Owners of small air fryer ovens want to cook chips, nuts and coffee beans evenly without opening the oven to stir them. They need a rotisserie mesh basket that the oven's own spit turns in the hot air. The cook fixes it on the spit, fills it, shuts it and lays the spit in the oven. It must be possible to fill and empty the basket with the spit still in place.

The spit and its two wing screws come with the oven and are not supplied. One screw at each end of the basket bears square on the spit. The basket gets hot, greasy and salty, touches food and is washed by hand. No part may come loose in the food.

It sells as a mid-priced accessory: cost matters, but the basket must feel sound. Plan for 30,000 a year.

| Need | Target or limit |
|---|---|
| Spit (given) | 6 mm square |
| Wing screws (given) | M5, wings 24 mm across |
| Oven air; spit speed | up to 220 °C; 2 to 6 rpm |
| Turning radius about the spit, all fittings included | 86 mm at most |
| Overall length along the spit | 235 mm at most |
| Empty mass | 320 g at most |
| Room inside; food load | 2.2 litres at least; 1 kg |
| Clear opening for filling | 90 x 150 mm at least |
| Smallest piece kept in | 4.5 mm |
| Open share of the whole side wall | 50% at least |
| Finger force to release the closure | 5 to 20 N |
| Hand pressing on the shut closure | 20 N, no lasting bend |
| Wing screw tightened by hand | 0.3 N m, no lasting bend |

**Design reasoning**

**1. What the food does to the basket**

One kilogram weighs 10 N. As the drum turns, the food climbs the rising side. With its weight at most about 50 mm off the spit, the drive torque is 10 N x 0.05 m = 0.5 N m. The same 10 N lies on the closure once each turn. Speed is too low to matter. Heat, salt and food rule out plastic, glue and plating, so everything is stainless steel: 304 throughout, and 301 for the one spring.

**2. A 140 mm drum with a door in its side**

An end cap could open almost the full diameter, but the spit passes through it. The cook would have to loosen a screw and slide the cap along the spit at every filling. A side door leaves the spit alone.

The drum is 140 mm over the rims and 180 mm long. Inside, pi x 6.92² x 16.86 cm gives 2.5 litres. A 156 mm drum would also fit the turning radius with an 8 mm latch on it. It would hold about 3.2 litres, which nobody asked for, with 11% more wall to pay for.

The door spans 111° between seams. A 90° door would clear only 91 mm; this one clears 108 mm between the stops and 168 mm between the end plates.

**3. Expanded mesh, with every cut edge covered**

The mesh has 5.2 x 3.2 mm diamonds on a 6.3 x 4 mm pitch, 0.4 mm thick. Its open share is (5.2 x 3.2) / (6.3 x 4) = 66%. Woven cloth with 3.2 mm gaps and 0.8 mm wire is 64% open but about 68 g heavier, which would bring the basket to about 370 g. Thinner wire would cure the mass, but the crossings still hold fat. Expanded mesh is one sheet without crossings.

Cut mesh scratches hands, so each edge sits in a fold:
- Edge strips and door rails are 5 mm hems of 0.3 mm strip. Each lip closes 2.5° past flat, so it grips the mesh and lies parallel to the door stop.
- The door's curved ends are U bows of 0.4 mm stock, mitred to the rails.
- The rims are 4.5 mm U rings, closed over the end plate's flange and the mesh together. Across the door opening there is no mesh, so the outer lip closes 6° further onto the bare flange.

**4. Thin end plates, made stiff by shape**

Each plate is 0.4 mm sheet drawn to a pan with an outward flange. A 0.7 mm step and a crown rising to 2 mm stiffen it. Each has 28 vents of 4 mm, below the 4.5 mm limit for food. A flat 24 mm across seats the clamp bracket.

Three strips tie the plates together: a 9 x 1 mm door stop under each seam and an 8 x 0.6 mm stay at the back. The stops are flat, with no trough to hold fat, and reach 3.2 mm past the seam to catch the door.

**5. The square drives, the screw only holds**

A U bracket of 2.5 mm strip, 16 mm wide, stands on each plate. The spit passes through a 6.4 mm square hole in its foot and another in its top. If one bracket takes all the torque, each corner of the spit presses with 500 / (4 x 2.8) = 45 N. The tapped leg between foot and top gives 2.5 mm of M5 thread, three turns. The thread stands 13 mm out, so that 24 mm wings clear the plate.

The screw sets the bracket's shape. An L of 1.5 mm strip with one square hole would miss the 0.3 N m: at 0.1 N m the screw pushes with about 0.1 / (0.2 x 0.005) = 100 N. The leg then sees 100 x 10 / 4.9 mm³ = 205 MPa, its yield, and the thin plate gives sooner. A machined boss would keep this force within itself and stand 0.3 N m, but that means 60,000 turned, cross-tapped stainless parts a year.

The U does the same in strip: the spit bears on a square hole on each side of the screw and closes the force within the bracket. A greasy screw at 0.3 N m pushes with 0.3 / (0.12 x 0.005) = 500 N. The leg is held 11.75 mm below the screw and 5.75 mm above it, so it bends with 500 x 11.75 x 5.75 / 17.5 = 1930 N mm. Beside the thread it has 11 x 2.5² / 6 = 11.5 mm³ and sees 168 MPa, below its cold yield of 205 MPa. But the screw stays tight in the oven, and at 220 °C 304 yields at about 130 MPa. The strip must therefore be 3 mm thick: 500 x 11.5 x 5.5 / 17 = 1860 N mm on 16.5 mm³ gives 113 MPa. Each bracket weighs 12 g, about 8 g more than the L; 3 mm strip adds about 2 g.

**6. A latch that pulls the seam shut**

A sliding bolt needs play to work when greasy, so the door would tap at every turn. I choose an over-centre lever with a spring loop. It draws the keeper's edge against the latch base's edge and holds it there.

- Food that presses square on the mesh has an arm of at most 71 mm about the hinge; the loop pulls with an arm of 98 mm. The food therefore takes 10 x 71 / 98 = 7 N. The loop pulls with an estimated 24 N.
- The loop's pin passes 1.5 mm below the line from hook to lever pivot, so the pull holds the lever down.
- At dead centre the estimated pull is 34 N. The arched arms see 34 x 3.9 / 0.17 mm³ = 780 MPa, which calls for 301 spring strip.
- Shut, the pull acts 0.94 mm from the pivot: 24 x 0.94 = 23 N mm, or 2 N at the fingertip. Pin friction brings it to about 3 N. That is below the 5 N asked, but a loop this small can't pull much harder without taking a set. Its arms must be widened until release takes at least 5 N even with greasy pins, and cross bar, hook and tongue must bear the stronger pull.

**7. Hinges outside the skin**

Two 26 mm hinges sit 85 mm apart, their common axis 71.4 mm from the spit. Standing outside the strips, they let the door fold back 195°. All four leaves have one shape; two are turned end for end.

**8. How each family is made**

| Pieces | Process | What it asks |
|---|---|---|
| End plates | blank, draw, restrike, trim, pierce | corner radius of two thicknesses; holes after drawing |
| Rims, bows | roll-formed U edging, curved | open lips, closed on the mesh |
| Edge strips, rails | cropped and folded on a multi-slide | fold left open for the mesh |
| Stops, stay | narrow coil, feet bent on a multi-slide | constant width |
| Brackets, hinge leaves, latch pieces | progressive dies, tumbled | reliefs beside tongues, holes clear of bends; the bracket's square holes sized and its thread tapped after bending |
| Hinge and lever pins | cold headed, staked | small heads |

Bought: expanded mesh on the roll, and an ISO 2338 3 x 14 dowel for the loop.

**9. Order of assembly**

1. Weld each bracket to its end plate on a square locating pin, from the plate's inner side.
2. Pinch the edge strips on the body mesh and weld them.
3. Lay in the stops and stay, set both plates on one square mandrel so the holes agree, and weld.
4. Feed the open rims on, roll them shut and weld. Their ends lap at the back.
5. Pinch rails and bows on the door mesh; weld the corners and the keeper.
6. Pin the hinges; join lever, loop and latch base.
7. Weld the hinges on. Weld the latch base last, latched and with the door on its stops, so that the preload depends only on the latch's own pieces.
8. Electropolish the whole basket, which takes off burrs and weld tint.

Where electrodes can't reach, the spot welds are made by laser.

**10. Check against the brief**

| Target | Verdict |
|---|---|
| 6 mm spit, M5 screws with 24 mm wings | met: 6.4 mm holes, M5 threads 13 mm out |
| 220 °C, food | met by material; the loop's pull after long heating to be tested |
| Turning radius 86 mm | met: 78 mm, at the latch lever |
| Length 235 mm | met: 213.4 mm over the brackets |
| Mass 320 g | met: about 302 g |
| 2.2 litres | met: 2.5 litres |
| 1 kg of food | to be tested: 7 N against an estimated 24 N at the latch |
| Opening 90 x 150 mm | met: 108 x 168 mm |
| Keeps in 4.5 mm pieces | met: the largest open holes are the 4 mm vents |
| 50% open wall | met: about 56% after rims, frames and fittings |
| Release at 5 to 20 N | missed: about 3 N |
| 20 N on the shut closure | not shown at the lever's fingertip: about 21 N, less in thin sheet, so its root must be wider; door to be tested |
| Wing screw 0.3 N m | missed in the hot oven: 168 MPa in the bracket's leg, which yields at 205 MPa cold but about 130 MPa at 220 °C; needs 3 mm strip |
| No part loose in the food | to be tested: all pieces are welded, crimped, staked or, like the latch's loop, held by a welded pin, but the welds are unproven under load and heat |
| Even cooking | to be tested: without lifters the food may slide, and would then need them |
| Washed by hand | cut mesh edges covered; whether grease rinses out of the folds to be tested |
| Mid-priced | not costed: pieces, welding and tools to be priced for 30,000 a year |

The 0.3 mm folds are another weak spot. Alone, they may yield well below 20 N. They rely on mesh, strips and stops working as one frame, with spot welds through both lips, so that frame must be worked out before release, with thicker strip if it falls short, and the first samples need a proof load. The lever's fingertip would bend beyond about 13 N in 0.6 mm sheet, so the lever is 0.8 mm. Its 4.8 mm root then bears 205 x 4.8 x 0.8² / 6 = 105 N mm, or 21 N at the edge 5 mm out. With a 1.6 mm bend on each side of the root the lever is 8 mm wide. The loop's window is therefore 8.4 mm and the loop 14.8 mm, which keeps its arms at 3.2 mm and its pull at 24 N. Sheet only 0.04 mm thin would lower the 21 N to 19 N, so the root must grow to about 5.6 mm, and lever and loop with it.

I have yet to draw the 3 mm brackets, the wider lever root and the stronger latch, hook and tongue included, into the model that follows, and I won't release it without that.

design.py (build123d, millimetres) builds the pieces and their assembly, and ends with product, the parts list, where each made piece names the folder of its shop programs. Its other words: bodies: what moves as one, the first standing still; joins: how the copies of a body hold; joints: a tree, each at 0 in the pose drawn; after: joints that move first; holds_by: the pair that keeps a setting, or hand, or load; lifted: off the floor for this move; flexible: thin and springy; stops: copies that meet at the end of a range; followers: pushed along until they touch; order: each copy with the way it comes from, and how far; show: about six seconds of the product at work; stands: false if it is held, hung or bolted down; mounted: what a wall, door or bench holds; set: formed after fitting; part_of: the larger machine; carries: the load of its use; yearly: how many are made in a year; spec: the ratings, loads, sizes and flows of such a product.

FILE: design.py
"""Rotating mesh basket for an air fryer oven, all stainless steel."""
from math import copysign, cos, degrees, radians, sin, sqrt, tan

from build123d import *


# Drum. Angles round it run from the front (-y) up over the top.
DRUM_R, DRUM_L, RIM_W = 70, 180, 4.5
SKIN = 0.4  # stock of mesh, end plates, rims and door bows
STRIP_T = 0.3  # stock of edge strips and door rails
FITTING = 0.6  # stock of stay and hinges
LEVER_T = 0.8  # stock of latch lever: its finger tip bears 21 N
LATCH_T = 1  # stock of latch base and keeper
MESH_R = DRUM_R - 1.5 * SKIN  # middle of the sheet
DIAMOND_PITCH, DIAMOND = (6.3, 4), (5.2, 3.2)  # along and round the drum; expanded mesh off the roll, its strands drawn flat
BODY_MESH_L = DRUM_L - 4 * SKIN

# End plate
FLANGE_R, CORNER_R = MESH_R - SKIN / 2, 0.8
PLATE_X = DRUM_L / 2 - RIM_W - CORNER_R - SKIN  # inner face
PLATE_H = BODY_MESH_L / 2 - PLATE_X
STEP_R, STEP_W, STEP_H, STEP_BLEND = 60, 1.5, 0.7, 1.5
CROWN_H, CROWN_FLAT_R = 2, 12
VENT_D, VENT_RINGS = 4, [(53, 16, 0), (32, 8, 15), (20, 4, 0)]  # radius, count, first angle
SPIT_HOLE, SPIT_CORNER = 6.4, 0.5  # takes the oven's 6 mm square spit

# Rim
RIM_LEG, RIM_LAP = RIM_W - 2 * SKIN, 6  # its ends lap at the back
RIM_PINCH, RIM_RAMP = 6, 2  # degrees: across the opening the outer lip is closed onto the flange, with a ramp at each end

# Clamp bracket. The square drives the drum, and the screw only keeps it from sliding; the bracket on the far end is alike
# It is a U with a square hole on each side of the screw, so that the spit closes the screw's force, up to 500 N, within it
BRACKET_T, BRACKET_BEND, BRACKET_W, BRACKET_H, BRACKET_CORNER = 2.5, 1.5, 16, 20, 1.5
FOOT_TOE, FOOT_HEEL = 6.5, 7  # from the drum's axis to the tip of the foot, and to the leg
SCREW_D, SCREW_PITCH, SCREW_Z = 5, 0.8, 13  # takes the oven's M5 wing screw; the leg gives three turns of thread

# Opening and door
DOOR_MID, DOOR_HALF, DOOR_L = -17.5, 55.5, 167
STRIP_W, STRIP_L, MITRE_GAP = 5, 2 * PLATE_X, 0.1
STRIP_R = MESH_R + SKIN / 2 + STRIP_T  # outer face
STRIP_OFF = 2.5  # degrees from the door's seam to the middle of the strip on either side
PINCH = STRIP_OFF  # degrees past flat: a fold's lip grips the mesh and lies flat on the door stop
TUCK = degrees((STRIP_W / 2 - 2 * SKIN) / MESH_R)  # the mesh runs so far past the middle of a strip
BODY_SPAN = 360 - 2 * (DOOR_HALF + STRIP_OFF - TUCK)
DOOR_SPAN, DOOR_MESH_L = 2 * (DOOR_HALF - STRIP_OFF + TUCK), DOOR_L - 4 * SKIN
BOW_TIP, BOW_HEEL = (Vector(side * STRIP_W / 2, STRIP_R).rotate(Axis.Z, STRIP_OFF - DOOR_HALF).Y for side in (1, -1))
BOW_MITRE = Plane((0, BOW_TIP, 0), z_dir=(0, STRIP_W, BOW_HEEL - BOW_TIP))  # cuts both ends of a bow
STAY_W, STAY_FOOT, STAY_CORNER = 8, 7, 1  # stay along the back
STOP_W, STOP_T, STOP_LEDGE = 9, 1, 3.2  # flat door stop under each edge strip, and its reach past the seam

# Hinges and pins
PIN_D, PIN_HOLE, HEAD_D, HEAD_H, HEAD_EDGE = 1.5, 1.7, 2.4, 0.5, 0.2
CURL_R = PIN_HOLE / 2
HINGE_L, HINGE_PITCH, KNUCKLES, KNUCKLE_GAP = 26, 85, 4, 0.4
LEAF_W, LEAF_CORNER, LEAF_CURL, LEAF_NOTCH = 5.5, 1, 280, 1.7
LEAF_Z = FITTING + CURL_R  # pin above the leaf's back
HINGE_R = (STRIP_R + LEAF_Z) / cos(radians(STRIP_OFF))
KNUCKLE_L = (HINGE_L + KNUCKLE_GAP) / KNUCKLES - KNUCKLE_GAP
KNUCKLE_X = [(KNUCKLE_L - HINGE_L) / 2 + k * (KNUCKLE_L + KNUCKLE_GAP) for k in range(0, KNUCKLES, 2)]

# Latch. Its y runs round the drum from the middle of the strip that carries it, its z out from that strip's face.
# It draws the keeper's edge against the base's. The arched loop then pulls with 24 N, its pin 1.5 past centre; about 3 N at its tip lifts the lever.
LATCH_W, LATCH_ROUND, LATCH_CORNER = 26, 11, 0.8
SEAM = STRIP_R * tan(radians(STRIP_OFF))  # from the middle of a strip to where base and keeper meet
TAIL_L, TAIL_ANGLE = 11.5, 8  # the base's tail is bent down onto the mesh
TONGUE_W, RELIEF, BASE_CURL, PIVOT_Y = 6, 1.2, 260, -1.5
PIVOT_D, PIVOT_HEAD, PIVOT_HOLE, LOOP_PIN_D, LOOP_PIN_L, LOOP_HOLE = 2, 3, 2.1, 3, 14, 3.1
LEVER_W, LEVER_TOP, LEVER_NOSE, LEVER_WEB, LEVER_HEEL = 8, 4, 0.8, 8.3, 7.3
TIP_L, TIP_ROUND, TIP_ANGLE = 4, 3.4, 20  # a relief notch on each side of the finger tip
LEVER_EYE, LEVER_FLOOR, LEVER_THROW, LEVER_DROP = 2, 2.4, 4.4, 0.1  # metal before and under the pivot; the loop's pin behind and below it
PIVOT_Z = (LEVER_FLOOR + 2 * LATCH_T + (STRIP_W / 2 - PIVOT_Y) * sin(radians(TAIL_ANGLE))) / cos(radians(TAIL_ANGLE)) - LATCH_T
LOOP_T, LOOP_R = 0.4, 1.6  # spring strip, and the radius of its eyes and lip
LOOP_FREE = 9  # degrees that the knee is bent further than it sits: 0.5 of stretch once the pins' play is taken up
LOOP_W, WINDOW_W, WINDOW_CORNER, LOOP_BAR, LOOP_CURL = 14.8, 8.4, 0.7, 1.5, 270  # the cross bar bears on the hook
LOOP_FRONT, LOOP_REAR, KNEE_ANGLE, KNEE_R, LOOP_TILT = 7.8, 3.5, 60, 4, 33
LIP_L, LIP_ANGLE = 6, 55
LOOP_PIN = Vector(0, LOOP_FRONT, -KNEE_R) + Vector(0, LOOP_REAR, KNEE_R - LOOP_R).rotate(Axis.X, -KNEE_ANGLE)
KEEPER_L, HOOK_ROOT, HOOK_L, HOOK_ROUND = 12.5, -4, 2.4, 2.3
HOOK_LEAN, HOOK_RISE, HOOK_ANGLE = 70, 1.4, 95  # the hook leans toward the seam, so that the bar seats in its bend, and leaves a lead-in

# Bent sections: straight lengths and (angle, inner radius)
BRACKET_FLAT = FOOT_TOE + FOOT_HEEL - BRACKET_BEND  # of foot and top
BRACKET_RUN = [BRACKET_FLAT, (90, BRACKET_BEND), BRACKET_H - 2 * (BRACKET_T + BRACKET_BEND), (90, BRACKET_BEND), BRACKET_FLAT]
HEM_LEG, BOW_LEG = STRIP_W - 2 * STRIP_T, STRIP_W - 1.5 * SKIN
TONGUE_Y = PIVOT_Y - PIVOT_HOLE / 2 + LATCH_T  # root of the base's knuckle
TONGUE_RUN = [(-90, LATCH_T), PIVOT_Z - 2 * LATCH_T, (-BASE_CURL, PIVOT_HOLE / 2)]
TIP_RUN = [LEVER_T / 2, (-TIP_ANGLE, LEVER_T), LEVER_T / 2]
HOOK_RUN = [(HOOK_LEAN, LATCH_T), HOOK_RISE, (HOOK_ANGLE, LATCH_T), HOOK_L]
ARM_RUN = [LOOP_FRONT, (-KNEE_ANGLE, KNEE_R), LOOP_REAR, (-LOOP_CURL, LOOP_R)]


def folded(thick, start, heading, run):
    """Section of a bent strip, from start on its middle line. Positive angles turn left."""
    with BuildLine(mode=Mode.PRIVATE) as outline:
        starts, ends = [], []
        for side in (thick / 2, -thick / 2):
            way = Vector(1, 0).rotate(Axis.Z, heading)
            at = Vector(start) + way.rotate(Axis.Z, 90) * side
            starts.append(at)
            for step in run:
                if isinstance(step, tuple):
                    edge = JernArc(at, way, step[1] + thick / 2 - side * copysign(1, step[0]), step[0])
                else:
                    edge = Line(at, at + way * step)
                at, way = edge @ 1, edge % 1
            ends.append(at)
        Line(*starts)
        Line(*ends)
    return Face(Wire(outline.edges()))


def mesh_panel(length, span):
    """Expanded mesh curved about x with its middle on +z: zigzag strands, each the mirror image of the last and bonded to it."""
    rows = round(radians(span) * MESH_R / (DIAMOND_PITCH[1] / 2))
    step = span / rows
    with BuildPart() as strand:
        with BuildSketch(Plane.YZ):
            Polygon(*[Vector(0, MESH_R + u * SKIN / 2).rotate(Axis.Z, v * step / 2) for u, v in ((1, -1), (1, 1), (-1, 1), (-1, -1))], align=None)
        extrude(amount=length / 2, both=True)
        for side in (1, -1):
            with BuildSketch(Plane.XY.rotated((side * step / 2, 0, 0)).offset(MESH_R)):
                with Locations((side * DIAMOND_PITCH[0] / 4, 0)), GridLocations(DIAMOND_PITCH[0], 0, int(length / DIAMOND_PITCH[0]) + 2, 1):
                    Polygon((DIAMOND[0] / 2, 0), (0, DIAMOND[1] / 2), (-DIAMOND[0] / 2, 0), (0, -DIAMOND[1] / 2))
        extrude(amount=SKIN, both=True, mode=Mode.SUBTRACT)
    pair, faces = (strand.part, mirror(strand.part, Plane.YZ)), []
    bonds = [[round(face.normal_at().Y, 2) for face in each.faces()] for each in pair]  # -1 or 1 on a face that meets a neighbour
    for row in range(rows):
        placed = Rot((span - step) / 2 - row * step, 0, 0) * pair[row % 2]
        faces += [face for face, bond in zip(placed.faces(), bonds[row % 2]) if abs(bond) < 1 or not 0 <= row + bond < rows]
    return Solid(Shell(faces))


def make_body_mesh():
    return mesh_panel(BODY_MESH_L, BODY_SPAN)


def make_door_mesh():
    return mesh_panel(DOOR_MESH_L, DOOR_SPAN)


def plate_form(inset, top):
    """The solid that the end plate's inner face (inset 0) or outer face (inset SKIN) wraps."""
    with BuildPart() as form:
        with BuildSketch(Plane.XZ) as section:
            with BuildLine():
                Polyline((CROWN_FLAT_R, CROWN_H + inset), (0, CROWN_H + inset), (0, top), (FLANGE_R - inset, top),
                         (FLANGE_R - inset, inset), (STEP_R, inset), (STEP_R - STEP_W, STEP_H + inset))
                TangentArc((CROWN_FLAT_R, CROWN_H + inset), (STEP_R - STEP_W, STEP_H + inset), tangent=(1, 0))
            make_face()
            fillet([v for v in section.vertices() if STEP_R - 2 * STEP_W < v.X < STEP_R + STEP_W], STEP_BLEND)
            fillet(section.vertices().group_by(Axis.X)[-1].sort_by(Axis.Y)[0], CORNER_R + SKIN - inset)
        revolve(axis=Axis.Z)
    return form.part


def make_end_plate():
    with BuildPart() as plate:
        add(plate_form(0, PLATE_H))
        add(plate_form(SKIN, PLATE_H), mode=Mode.SUBTRACT)
        with BuildSketch():
            RectangleRounded(SPIT_HOLE, SPIT_HOLE, SPIT_CORNER)
            for radius, count, first in VENT_RINGS:
                with PolarLocations(radius, count, first):
                    Circle(VENT_D / 2)
        extrude(amount=PLATE_H, mode=Mode.SUBTRACT)
    return plate.part


def rim_section(angle, pinch=0, layer=0):
    """The rim's section at that angle about z, from the back; layer 1 lies over layer 0."""
    start = (FLANGE_R - (1.5 + layer) * SKIN, 0)
    return Rot(0, 0, 90 + angle) * (Plane.XZ * folded(SKIN, start, 90, [RIM_LEG, (-180 - pinch, (1 + layer) * SKIN), RIM_LEG]))


def make_rim():
    """A channel closed over the plate's flange and the edge of the mesh; z = 0 is its open side, and the opening lies toward -y."""
    edge, lap = BODY_SPAN / 2, degrees(RIM_LAP / DRUM_R)
    with BuildPart() as rim:
        revolve(rim_section(-edge), Axis.Z, BODY_SPAN)
        for side in (1, -1):
            loft([rim_section(side * edge), rim_section(side * (edge + RIM_RAMP), RIM_PINCH)])
        revolve(rim_section(edge + RIM_RAMP, RIM_PINCH), Axis.Z, 360 - 2 * (edge + RIM_RAMP))
        revolve(rim_section(-lap / 2, layer=1), Axis.Z, lap)
    return rim.part


def make_clamp_bracket():
    """A U: the spit runs along z through foot and top, and the screw comes through the leg between them."""
    leg = Plane.XZ.offset(-FOOT_HEEL - BRACKET_T)
    with BuildPart() as bracket:
        with BuildSketch(Plane.YZ):
            add(folded(BRACKET_T, (-FOOT_TOE, BRACKET_T / 2), 0, BRACKET_RUN))
        extrude(amount=BRACKET_W / 2, both=True)
        fillet(bracket.edges().filter_by(Axis.Z).group_by(Axis.Y)[0], BRACKET_CORNER)
        with BuildSketch():
            RectangleRounded(SPIT_HOLE, SPIT_HOLE, SPIT_CORNER)
        extrude(amount=BRACKET_H, mode=Mode.SUBTRACT)
        with Locations(leg), Locations((0, SCREW_Z, BRACKET_T)):
            Hole(SCREW_D / 2)
    return bracket.part


def stay_run(thick):
    return [STAY_FOOT - 2 * thick, (-90, thick), 2 * PLATE_X - 4 * thick, (-90, thick), STAY_FOOT - 2 * thick]


def make_stay(width=STAY_W, thick=FITTING):
    """Ties the end plates together; z = 0 is its outer face."""
    with BuildPart() as stay:
        with BuildSketch(Plane.XZ):
            add(folded(thick, (thick / 2 - PLATE_X, -STAY_FOOT), 90, stay_run(thick)))
        extrude(amount=width / 2, both=True)
        fillet(stay.edges().filter_by(Axis.X).group_by(Axis.Z)[0], STAY_CORNER)
    return stay.part


def make_door_stop():
    """A stouter stay: the door shuts on it, and it backs the strip under the latch or the hinges."""
    return make_stay(STOP_W, STOP_T)


def hem(length, fold):
    """A strip folded over the mesh, its fold toward -y; z = 0 is its outer face."""
    with BuildPart() as strip:
        with BuildSketch(Plane.YZ):
            add(folded(STRIP_T, (STRIP_W / 2, -STRIP_T / 2), 180, [HEM_LEG, (fold, STRIP_T), HEM_LEG]))
        extrude(amount=length / 2, both=True)
    return strip.part


def make_edge_strip(fold=180 + PINCH):
    return hem(STRIP_L, fold)


def make_door_rail(fold=180 + PINCH):
    with BuildPart() as rail:
        add(hem(DOOR_L, fold))
        for side in (1, -1):
            split(bisect_by=Plane((side * (DOOR_L / 2 - MITRE_GAP), -STRIP_W / 2), z_dir=(-side, -1, 0)))
    return rail.part


def make_door_bow():
    """The door's curved end about z, its middle on +y and its fold at z = 0."""
    with BuildPart() as bow:
        with BuildSketch(Plane.XZ):
            add(folded(SKIN, (DRUM_R - SKIN / 2, -STRIP_W), 90, [BOW_LEG, (180, SKIN / 2), BOW_LEG]))
        revolve(axis=Axis.Z, revolution_arc=180)
        split(bisect_by=BOW_MITRE)
    return bow.part


def make_hinge_leaf():
    """The pin's axis is x; the leaf lies toward +y."""
    with BuildPart() as leaf:
        with BuildSketch(Plane.XY.offset(-LEAF_Z)) as plate:
            with Locations((0, (LEAF_W + LEAF_NOTCH) / 2)):
                Rectangle(HINGE_L, LEAF_W - LEAF_NOTCH)
            fillet(plate.vertices().group_by(Axis.Y)[-1], LEAF_CORNER)
        extrude(amount=FITTING)
        with BuildSketch(*[Plane.YZ.offset(x) for x in KNUCKLE_X]):
            add(folded(FITTING, (LEAF_NOTCH, FITTING / 2 - LEAF_Z), 180, [LEAF_NOTCH, (-LEAF_CURL, CURL_R)]))
        extrude(amount=KNUCKLE_L / 2, both=True)
    return leaf.part


def pin(grip, shank, head):
    """Along x, with a made head at one end and a staked one at the other."""
    with BuildPart() as rivet:
        Cylinder(shank / 2, grip, rotation=(0, 90, 0))
        with Locations([(side * (grip + HEAD_H) / 2, 0, 0) for side in (1, -1)]):
            Cylinder(head / 2, HEAD_H, rotation=(0, 90, 0))
        ends = rivet.edges().filter_by(GeomType.CIRCLE).group_by(Axis.X)
        fillet(ends[0] + ends[-1], HEAD_EDGE)
    return rivet.part


def make_hinge_pin():
    return pin(HINGE_L + KNUCKLE_GAP, PIN_D, HEAD_D)


def make_lever_pin():
    return pin(LEVER_W, PIVOT_D, PIVOT_HEAD)


def make_loop_pin():
    """Dowel pin ISO 2338, along z from 0."""
    with BuildPart() as dowel:
        Cylinder(LOOP_PIN_D / 2, LOOP_PIN_L, align=(Align.CENTER, Align.CENTER, Align.MIN))
        chamfer(dowel.edges().filter_by(GeomType.CIRCLE), HEAD_EDGE)
    return dowel.part


def make_latch_base():
    with BuildPart() as base:
        with BuildSketch(Plane.YZ):
            add(folded(LATCH_T, (-SEAM, LATCH_T / 2), 0, [SEAM + STRIP_W / 2, (-TAIL_ANGLE, LATCH_T), TAIL_L]))
        extrude(amount=LATCH_W / 2, both=True)
        corners = base.edges().filter_by(lambda edge: abs(edge.length - LATCH_T) < 0.001).group_by(Axis.Y)
        fillet(corners[-1], LATCH_ROUND)
        fillet(base.edges().filter_by(Axis.Z).group_by(Axis.Y)[0], LATCH_CORNER)
        with BuildSketch():
            with Locations((0, TONGUE_Y)):
                Rectangle(TONGUE_W + 2 * RELIEF, STRIP_W, align=(Align.CENTER, Align.MAX))
                with GridLocations(TONGUE_W + RELIEF, 0, 2, 1):
                    SlotCenterToCenter(LATCH_T, RELIEF, rotation=90)
        extrude(amount=LATCH_T, mode=Mode.SUBTRACT)
        with BuildSketch(Plane.YZ):
            add(folded(LATCH_T, (TONGUE_Y, LATCH_T / 2), 180, TONGUE_RUN))
        extrude(amount=TONGUE_W / 2, both=True)
    return base.part


def make_latch_lever():
    """A channel; the pivot is x, and the finger tip lies toward +y."""
    bend_z, web_w = LEVER_TOP - 2 * LEVER_T, LEVER_W - 4 * LEVER_T
    wall = bend_z + LEVER_FLOOR
    with BuildPart() as lever:
        with BuildSketch(Plane.XZ.offset(LEVER_EYE)):
            add(folded(LEVER_T, ((LEVER_T - LEVER_W) / 2, -LEVER_FLOOR), 90, [wall, (-90, LEVER_T), web_w, (-90, LEVER_T), wall]))
        extrude(amount=-LEVER_EYE - LEVER_WEB)
        with BuildSketch(Plane.YZ) as side:
            Polygon((-LEVER_EYE, -LEVER_FLOOR), (LEVER_HEEL, -LEVER_FLOOR), (LEVER_WEB, bend_z), (LEVER_WEB, LEVER_TOP), (LEVER_NOSE, LEVER_TOP),
                    (LEVER_NOSE, LEVER_EYE), (-LEVER_EYE, LEVER_EYE), align=None)
            fillet(side.vertices().group_by(Axis.X)[0], LEVER_EYE - 0.1)
            fillet(side.vertices().group_by(Axis.Y)[0].sort_by(Axis.X)[-1], LATCH_CORNER)
            Circle(PIVOT_HOLE / 2, mode=Mode.SUBTRACT)
            with Locations((LEVER_THROW, -LEVER_DROP)):
                Circle(LOOP_HOLE / 2, mode=Mode.SUBTRACT)
        extrude(amount=LEVER_W, both=True, mode=Mode.INTERSECT)
        with BuildSketch(Plane.YZ):
            add(folded(LEVER_T, (LEVER_WEB, LEVER_TOP - LEVER_T / 2), 0, TIP_RUN))
        extrude(amount=web_w / 2, both=True)
        root = lever.faces().sort_by(Axis.Y)[-1]
        with BuildSketch(Plane(root.center(), x_dir=(1, 0, 0), z_dir=Vector(0, 0, 1).rotate(Axis.X, -TIP_ANGLE))) as tip:
            Rectangle(LEVER_W, TIP_L, align=(Align.CENTER, Align.MIN))
            fillet(tip.vertices().group_by(Axis.Y)[-1], TIP_ROUND)
            fillet(tip.vertices().group_by(Axis.Y)[0], LEVER_T / 2)
        extrude(amount=LEVER_T / 2, both=True)
    return lever.part


def make_latch_loop():
    """The latch's spring: two arched arms curled round the loop's pin, a cross bar that lies on z = 0, and a lip to lift it by."""
    with BuildPart() as loop:
        with BuildSketch(Plane.YZ):
            add(folded(LOOP_T, (0, LOOP_T / 2), 0, ARM_RUN))
            add(folded(LOOP_T, (0, LOOP_T / 2), 180, [(-LIP_ANGLE, LOOP_R)]))
        extrude(amount=LOOP_W / 2, both=True)
        root = loop.faces().filter_by(GeomType.PLANE).sort_by(Axis.Y)[0]
        with BuildSketch(Plane(root.center(), x_dir=(1, 0, 0), z_dir=Vector(0, 0, 1).rotate(Axis.X, -LIP_ANGLE))):
            with BuildLine():
                ThreePointArc((-LOOP_W / 2, 0), (0, -LIP_L), (LOOP_W / 2, 0))
                Line((-LOOP_W / 2, 0), (LOOP_W / 2, 0))
            make_face()
        extrude(amount=LOOP_T / 2, both=True)
        with BuildSketch(), Locations((0, LOOP_BAR)):
            RectangleRounded(WINDOW_W, 4 * LOOP_FRONT, WINDOW_CORNER, align=(Align.CENTER, Align.MIN))
        extrude(amount=2 * LOOP_FRONT, both=True, mode=Mode.SUBTRACT)
    return loop.part


def make_keeper():
    with BuildPart() as keeper:
        with BuildSketch() as plate:
            with Locations((0, SEAM)):
                Rectangle(LATCH_W, KEEPER_L, align=(Align.CENTER, Align.MAX))
            fillet(plate.vertices().group_by(Axis.Y)[0], LATCH_ROUND)
            fillet(plate.vertices().group_by(Axis.Y)[-1], LATCH_CORNER)
            with Locations((0, HOOK_ROOT)):
                Rectangle(TONGUE_W + 2 * RELIEF, KEEPER_L, align=(Align.CENTER, Align.MIN), mode=Mode.SUBTRACT)
                with GridLocations(TONGUE_W + RELIEF, 0, 2, 1):
                    SlotCenterToCenter(LATCH_T, RELIEF, rotation=90, mode=Mode.SUBTRACT)
        extrude(amount=LATCH_T)
        with BuildSketch(Plane.YZ):
            add(folded(LATCH_T, (HOOK_ROOT, LATCH_T / 2), 0, HOOK_RUN))
        extrude(amount=TONGUE_W / 2, both=True)
        fillet(keeper.edges().filter_by(lambda edge: abs(edge.length - LATCH_T) < 0.001).group_by(Axis.Z)[-1], HOOK_ROUND)
    return keeper.part


AXIS = Pos(0, 0, DRUM_R)

def around(angle, radius=0):
    """On the drum at that angle: x along it, y round it, z outward."""
    return AXIS * Rot(90 - angle, 0, 0) * Pos(0, 0, radius)


FLIP = Rot(0, 0, 180)

LATCH_SEAM, HINGE_SEAM, BACK = DOOR_MID + DOOR_HALF, DOOR_MID - DOOR_HALF, DOOR_MID + 180
ENDS = [around(DOOR_MID) * turn * Rot(0, -90, 0) * Rot(0, 0, 90) for turn in (Location(), FLIP)]  # z out of the drum, y away from the door
LATCH = around(LATCH_SEAM + STRIP_OFF, STRIP_R)
CATCH = around(LATCH_SEAM - STRIP_OFF, STRIP_R)
LEVER = LATCH * Pos(0, PIVOT_Y, PIVOT_Z) * Rot(-TAIL_ANGLE, 0, 0)
LOOP_AXIS = LEVER * Pos(0, LEVER_THROW, -LEVER_DROP)
LOOP = LOOP_AXIS * Rot(TAIL_ANGLE + LOOP_TILT, 0, 0) * Pos(-LOOP_PIN)
HINGES = [around(HINGE_SEAM, HINGE_R) * Pos(side * HINGE_PITCH / 2, 0, 0) for side in (-1, 1)]
LEDGE_R = Vector(2 * STRIP_T - STRIP_W / 2, STRIP_R - 2 * STRIP_T).rotate(Axis.Z, -STRIP_OFF).Y - 2 * STRIP_T  # under the folds on both sides of a seam
BACK_STAY_R = sqrt(FLANGE_R**2 - (STAY_W / 2) ** 2)

if __name__ == "__main__":
    plate, rim, bracket, stop = make_end_plate(), make_rim(), make_clamp_bracket(), make_door_stop()
    strip, rail, bow, leaf, hinge_pin = make_edge_strip(), make_door_rail(), make_door_bow(), make_hinge_leaf(), make_hinge_pin()
    assembly = Compound(children=[
        around(BACK) * make_body_mesh(),  # Body mesh-1
        *[end * Pos(0, 0, PLATE_X) * plate for end in ENDS],  # End plate
        *[end * Pos(0, 0, DRUM_L / 2 - RIM_W) * rim for end in ENDS],  # Rim
        *[end * Pos(0, 0, PLATE_X + CROWN_H + SKIN) * bracket for end in ENDS],  # Clamp bracket
        *[around(seam, LEDGE_R) * Pos(0, side * (STOP_W / 2 - STOP_LEDGE), 0) * stop for seam, side in ((LATCH_SEAM, 1), (HINGE_SEAM, -1))],  # Door stop
        around(BACK, BACK_STAY_R) * make_stay(),  # Stay-1
        LATCH * strip,  # Edge strip-1
        around(HINGE_SEAM - STRIP_OFF, STRIP_R) * FLIP * strip,  # Edge strip-2
        around(DOOR_MID) * make_door_mesh(),  # Door mesh-1
        CATCH * FLIP * rail,  # Door rail-1
        around(HINGE_SEAM + STRIP_OFF, STRIP_R) * rail,  # Door rail-2
        *[end * FLIP * Pos(0, 0, DOOR_L / 2) * bow for end in ENDS],  # Door bow
        *[hinge * turn * Rot(-STRIP_OFF, 0, 0) * leaf for turn in (FLIP, Location()) for hinge in HINGES],  # Hinge leaf
        *[hinge * hinge_pin for hinge in HINGES],  # Hinge pin
        LATCH * make_latch_base(),  # Latch base-1
        LEVER * make_latch_lever(),  # Latch lever-1
        LEVER * make_lever_pin(),  # Lever pin-1
        LOOP * make_latch_loop(),  # Latch loop-1
        LOOP_AXIS * Rot(0, 90, 0) * Pos(0, 0, -LOOP_PIN_L / 2) * make_loop_pin(),  # Loop pin-1
        CATCH * make_keeper(),  # Keeper-1
    ])

STEEL, SPRING = "stainless steel 304", "stainless spring steel 301"
NAMES = ["Body mesh", "End plate", "Rim", "Clamp bracket", "Door stop", "Stay", "Edge strip", "Door mesh", "Door rail", "Door bow", "Hinge leaf",
         "Hinge pin", "Latch base", "Latch lever", "Lever pin", "Latch loop", "Loop pin", "Keeper"]
MESH = f"expanded mesh {DIAMOND_PITCH[0]} x {DIAMOND_PITCH[1]} x {SKIN}, stainless, cut from the roll"  # wrapped round the plates, and round the door's jig
BOUGHT = {"Body mesh": MESH, "Door mesh": MESH, "Loop pin": f"ISO2338 {LOOP_PIN_D}x{LOOP_PIN_L}"}
SET = ["Rim", "Edge strip", "Door rail", "Door bow", "Hinge pin", "Lever pin"]
STAYS = {"Door stop-1": LATCH_SEAM, "Door stop-2": HINGE_SEAM, "Stay-1": BACK}
point = lambda place: list(place.position)
way = lambda place, move: list((place * Pos(move)).position - place.position)
product = {
    "name": "Rotating mesh basket for an air fryer oven",
    "yearly": 30000,
    "pieces": {name: {"material": STEEL, "finish": "polished stainless steel"}
               | ({"bought": BOUGHT[name]} if name in BOUGHT else {"folder": name.lower().replace(" ", "_")})
               | ({"set": True} if name in SET else {}) | ({"material": SPRING, "flexible": True} if name == "Latch loop" else {}) for name in NAMES},
    "bodies": {
        "drum": ["Body mesh-1"],
        "door": ["Door mesh-1", "Door rail-1", "Door rail-2", "Door bow-1", "Door bow-2", "Hinge leaf-3", "Hinge leaf-4", "Keeper-1"],
        "lever": ["Latch lever-1", "Lever pin-1", "Loop pin-1"],
        "loop": ["Latch loop-1"],
    },
    # Spot welds: by laser at rims and mitres and under brackets, hinges and latch, where electrodes can't reach.
    # Rims, strips, rails and bows go on open and are pinched shut before welding. The finished basket is electropolished, mesh and all.
    "joins": [
        *[[f"Clamp bracket-{k}", f"End plate-{k}", "weld"] for k in (1, 2)],
        *[[name, f"End plate-{k}", "weld"] for name in STAYS for k in (1, 2)],
        *[[f"End plate-{k}", "Body mesh-1", "weld"] for k in (1, 2)],
        *[[f"Rim-{k}", "Body mesh-1", "crimp"] for k in (1, 2)],
        *[[f"Rim-{k}", f"End plate-{k}", "weld"] for k in (1, 2)],
        *[[f"Edge strip-{k}", "Body mesh-1", "weld"] for k in (1, 2)],
        *[[name, under, "weld"] for name, under in zip(STAYS, ("Edge strip-1", "Edge strip-2", "Body mesh-1"))],
        *[[f"Door {part}-{k}", "Door mesh-1", how] for part, how in (("rail", "weld"), ("bow", "crimp")) for k in (1, 2)],
        *[[f"Door rail-{n}", f"Door bow-{k}", "weld"] for n in (1, 2) for k in (1, 2)],
        *[[f"Hinge leaf-{k}", "Edge strip-2", "weld"] for k in (1, 2)],
        *[[f"Hinge leaf-{k}", "Door rail-2", "weld"] for k in (3, 4)],
        *[[f"Hinge pin-{k}", f"Hinge leaf-{k}", "stake"] for k in (1, 2)],  # only captive between its heads, free in both leaves
        ["Latch base-1", "Edge strip-1", "weld"],  # last, latched on the keeper with the door on its stop
        ["Keeper-1", "Door rail-1", "weld"],
        ["Lever pin-1", "Latch lever-1", "stake"],
        ["Loop pin-1", "Latch lever-1", "weld"],
    ],
    # The lever is raised first, while the loop's lip slides on the keeper; then the loop is swung back, and the door is free.
    "joints": [
        {"name": "lever", "type": "hinge", "on": "drum", "moves": "lever", "at": point(LEVER), "axis": [1, 0, 0], "range": [0, 151],
         "holds_by": ["Latch loop-1", "Keeper-1"]},
        {"name": "loop", "type": "hinge", "on": "lever", "moves": "loop", "at": point(LOOP_AXIS), "axis": [-1, 0, 0], "range": [0, 289],
         "after": {"lever": 120}},
        {"name": "door", "type": "hinge", "on": "drum", "moves": "door", "at": point(HINGES[0]), "axis": [1, 0, 0], "range": [0, 195],
         "after": {"lever": 120, "loop": 200}, "holds_by": ["Latch loop-1", "Keeper-1"], "lifted": True},
    ],
    "followers": [{"joint": "loop", "between": ["Latch loop-1", "Keeper-1"], "toward": -1}],
    "stops": [{"joint": "door", "at": 0, "between": ["Door rail-1", "Door stop-1"]},
              {"joint": "lever", "at": 0, "between": ["Latch lever-1", "Latch base-1"]},
              {"joint": "lever", "at": 151, "between": ["Latch lever-1", "Keeper-1"]}],
    "order": [
        {"put": ["Body mesh-1"]},
        {"put": ["Edge strip-1"], "from": way(LATCH, (0, -1, 0)), "travel": 8},
        {"put": ["Edge strip-2"], "from": way(around(HINGE_SEAM - STRIP_OFF), (0, 1, 0)), "travel": 8},
        *[{"put": [name], "path": [way(around(angle), (0, 0, -20)), [200, 0, 0]]} for name, angle in STAYS.items()],
        *[step for k, side in ((1, -1), (2, 1)) for step in (
            {"group": f"end {k}", "steps": [{"put": [f"End plate-{k}"]}, {"put": [f"Clamp bracket-{k}"], "from": [side, 0, 0], "travel": 20}]},
            {"put": [f"@end {k}"], "from": [side, 0, 0], "travel": 30},
            {"put": [f"Rim-{k}"], "from": [side, 0, 0], "travel": 40})],
        {"group": "door", "steps": [
            {"put": ["Door mesh-1"]},
            {"put": ["Door rail-1"], "from": way(CATCH, (0, 1, 0)), "travel": 10},
            {"put": ["Door rail-2"], "from": way(around(HINGE_SEAM + STRIP_OFF), (0, -1, 0)), "travel": 10},
            {"put": ["Door bow-1"], "from": [-1, 0, 0], "travel": 15},
            {"put": ["Door bow-2"], "from": [1, 0, 0], "travel": 15},
            {"put": ["Keeper-1"], "from": way(CATCH, (0, 0, 1)), "travel": 15}]},
        {"put": ["@door"], "from": way(around(DOOR_MID), (0, 0, 1)), "travel": 50},
        *[step for k in (1, 2) for step in (
            {"group": f"hinge {k}", "steps": [
                {"put": [f"Hinge leaf-{k}"]},
                {"put": [f"Hinge leaf-{k + 2}"], "from": way(HINGES[0], (0, 1, 0)), "travel": 10},
                {"put": [f"Hinge pin-{k}"], "from": [-1, 0, 0], "travel": 35}]},
            {"put": [f"@hinge {k}"], "from": way(HINGES[0], (0, 0, 1)), "travel": 15})],
        {"group": "latch", "steps": [
            {"put": ["Latch base-1"]},
            {"put": ["Latch lever-1"], "from": way(LEVER, (0, 0, 1)), "travel": 15},
            {"put": ["Lever pin-1"], "from": [-1, 0, 0], "travel": 25},
            {"put": ["Latch loop-1"], "from": way(LATCH, (0, 0, 1)), "travel": 15},
            {"put": ["Loop pin-1"], "from": [-1, 0, 0], "travel": 25}]},
        {"put": ["@latch"], "path": [way(CATCH, move) for move in ((0, 0, 1.2), (0, -3.6, 0.4), (0, 0, 15))]},
    ],
    "show": [{"move": move, "seconds": seconds} for move, seconds in (
        ({"lever": 60, "loop": 40}, 0.4), ({"lever": 90, "loop": 65}, 0.3), ({"lever": 120, "loop": 95}, 0.2), ({"loop": 200}, 0.5),
        ({"door": 146, "loop": 200}, 1.5), ({"door": 0, "loop": 200}, 1.5),
        ({"loop": 95}, 0.5), ({"lever": 90, "loop": 65}, 0.2), ({"lever": 60, "loop": 40}, 0.3), ({"lever": 0, "loop": 0}, 0.5))],
    "carries": [{"on": ["Door mesh-1"], "newtons": 10}],  # 1 kg of food, which lies on the door once each turn
    "spec": {"size": [213, 140, 140], "grams": 302, "celsius": [0, 220], "mates": [[f"Clamp bracket-{k}", f"M{SCREW_D}"] for k in (1, 2)]},
    "stands": False, "mounted": ["Clamp bracket-1", "Clamp bracket-2"], "part_of": "air fryer oven",
}
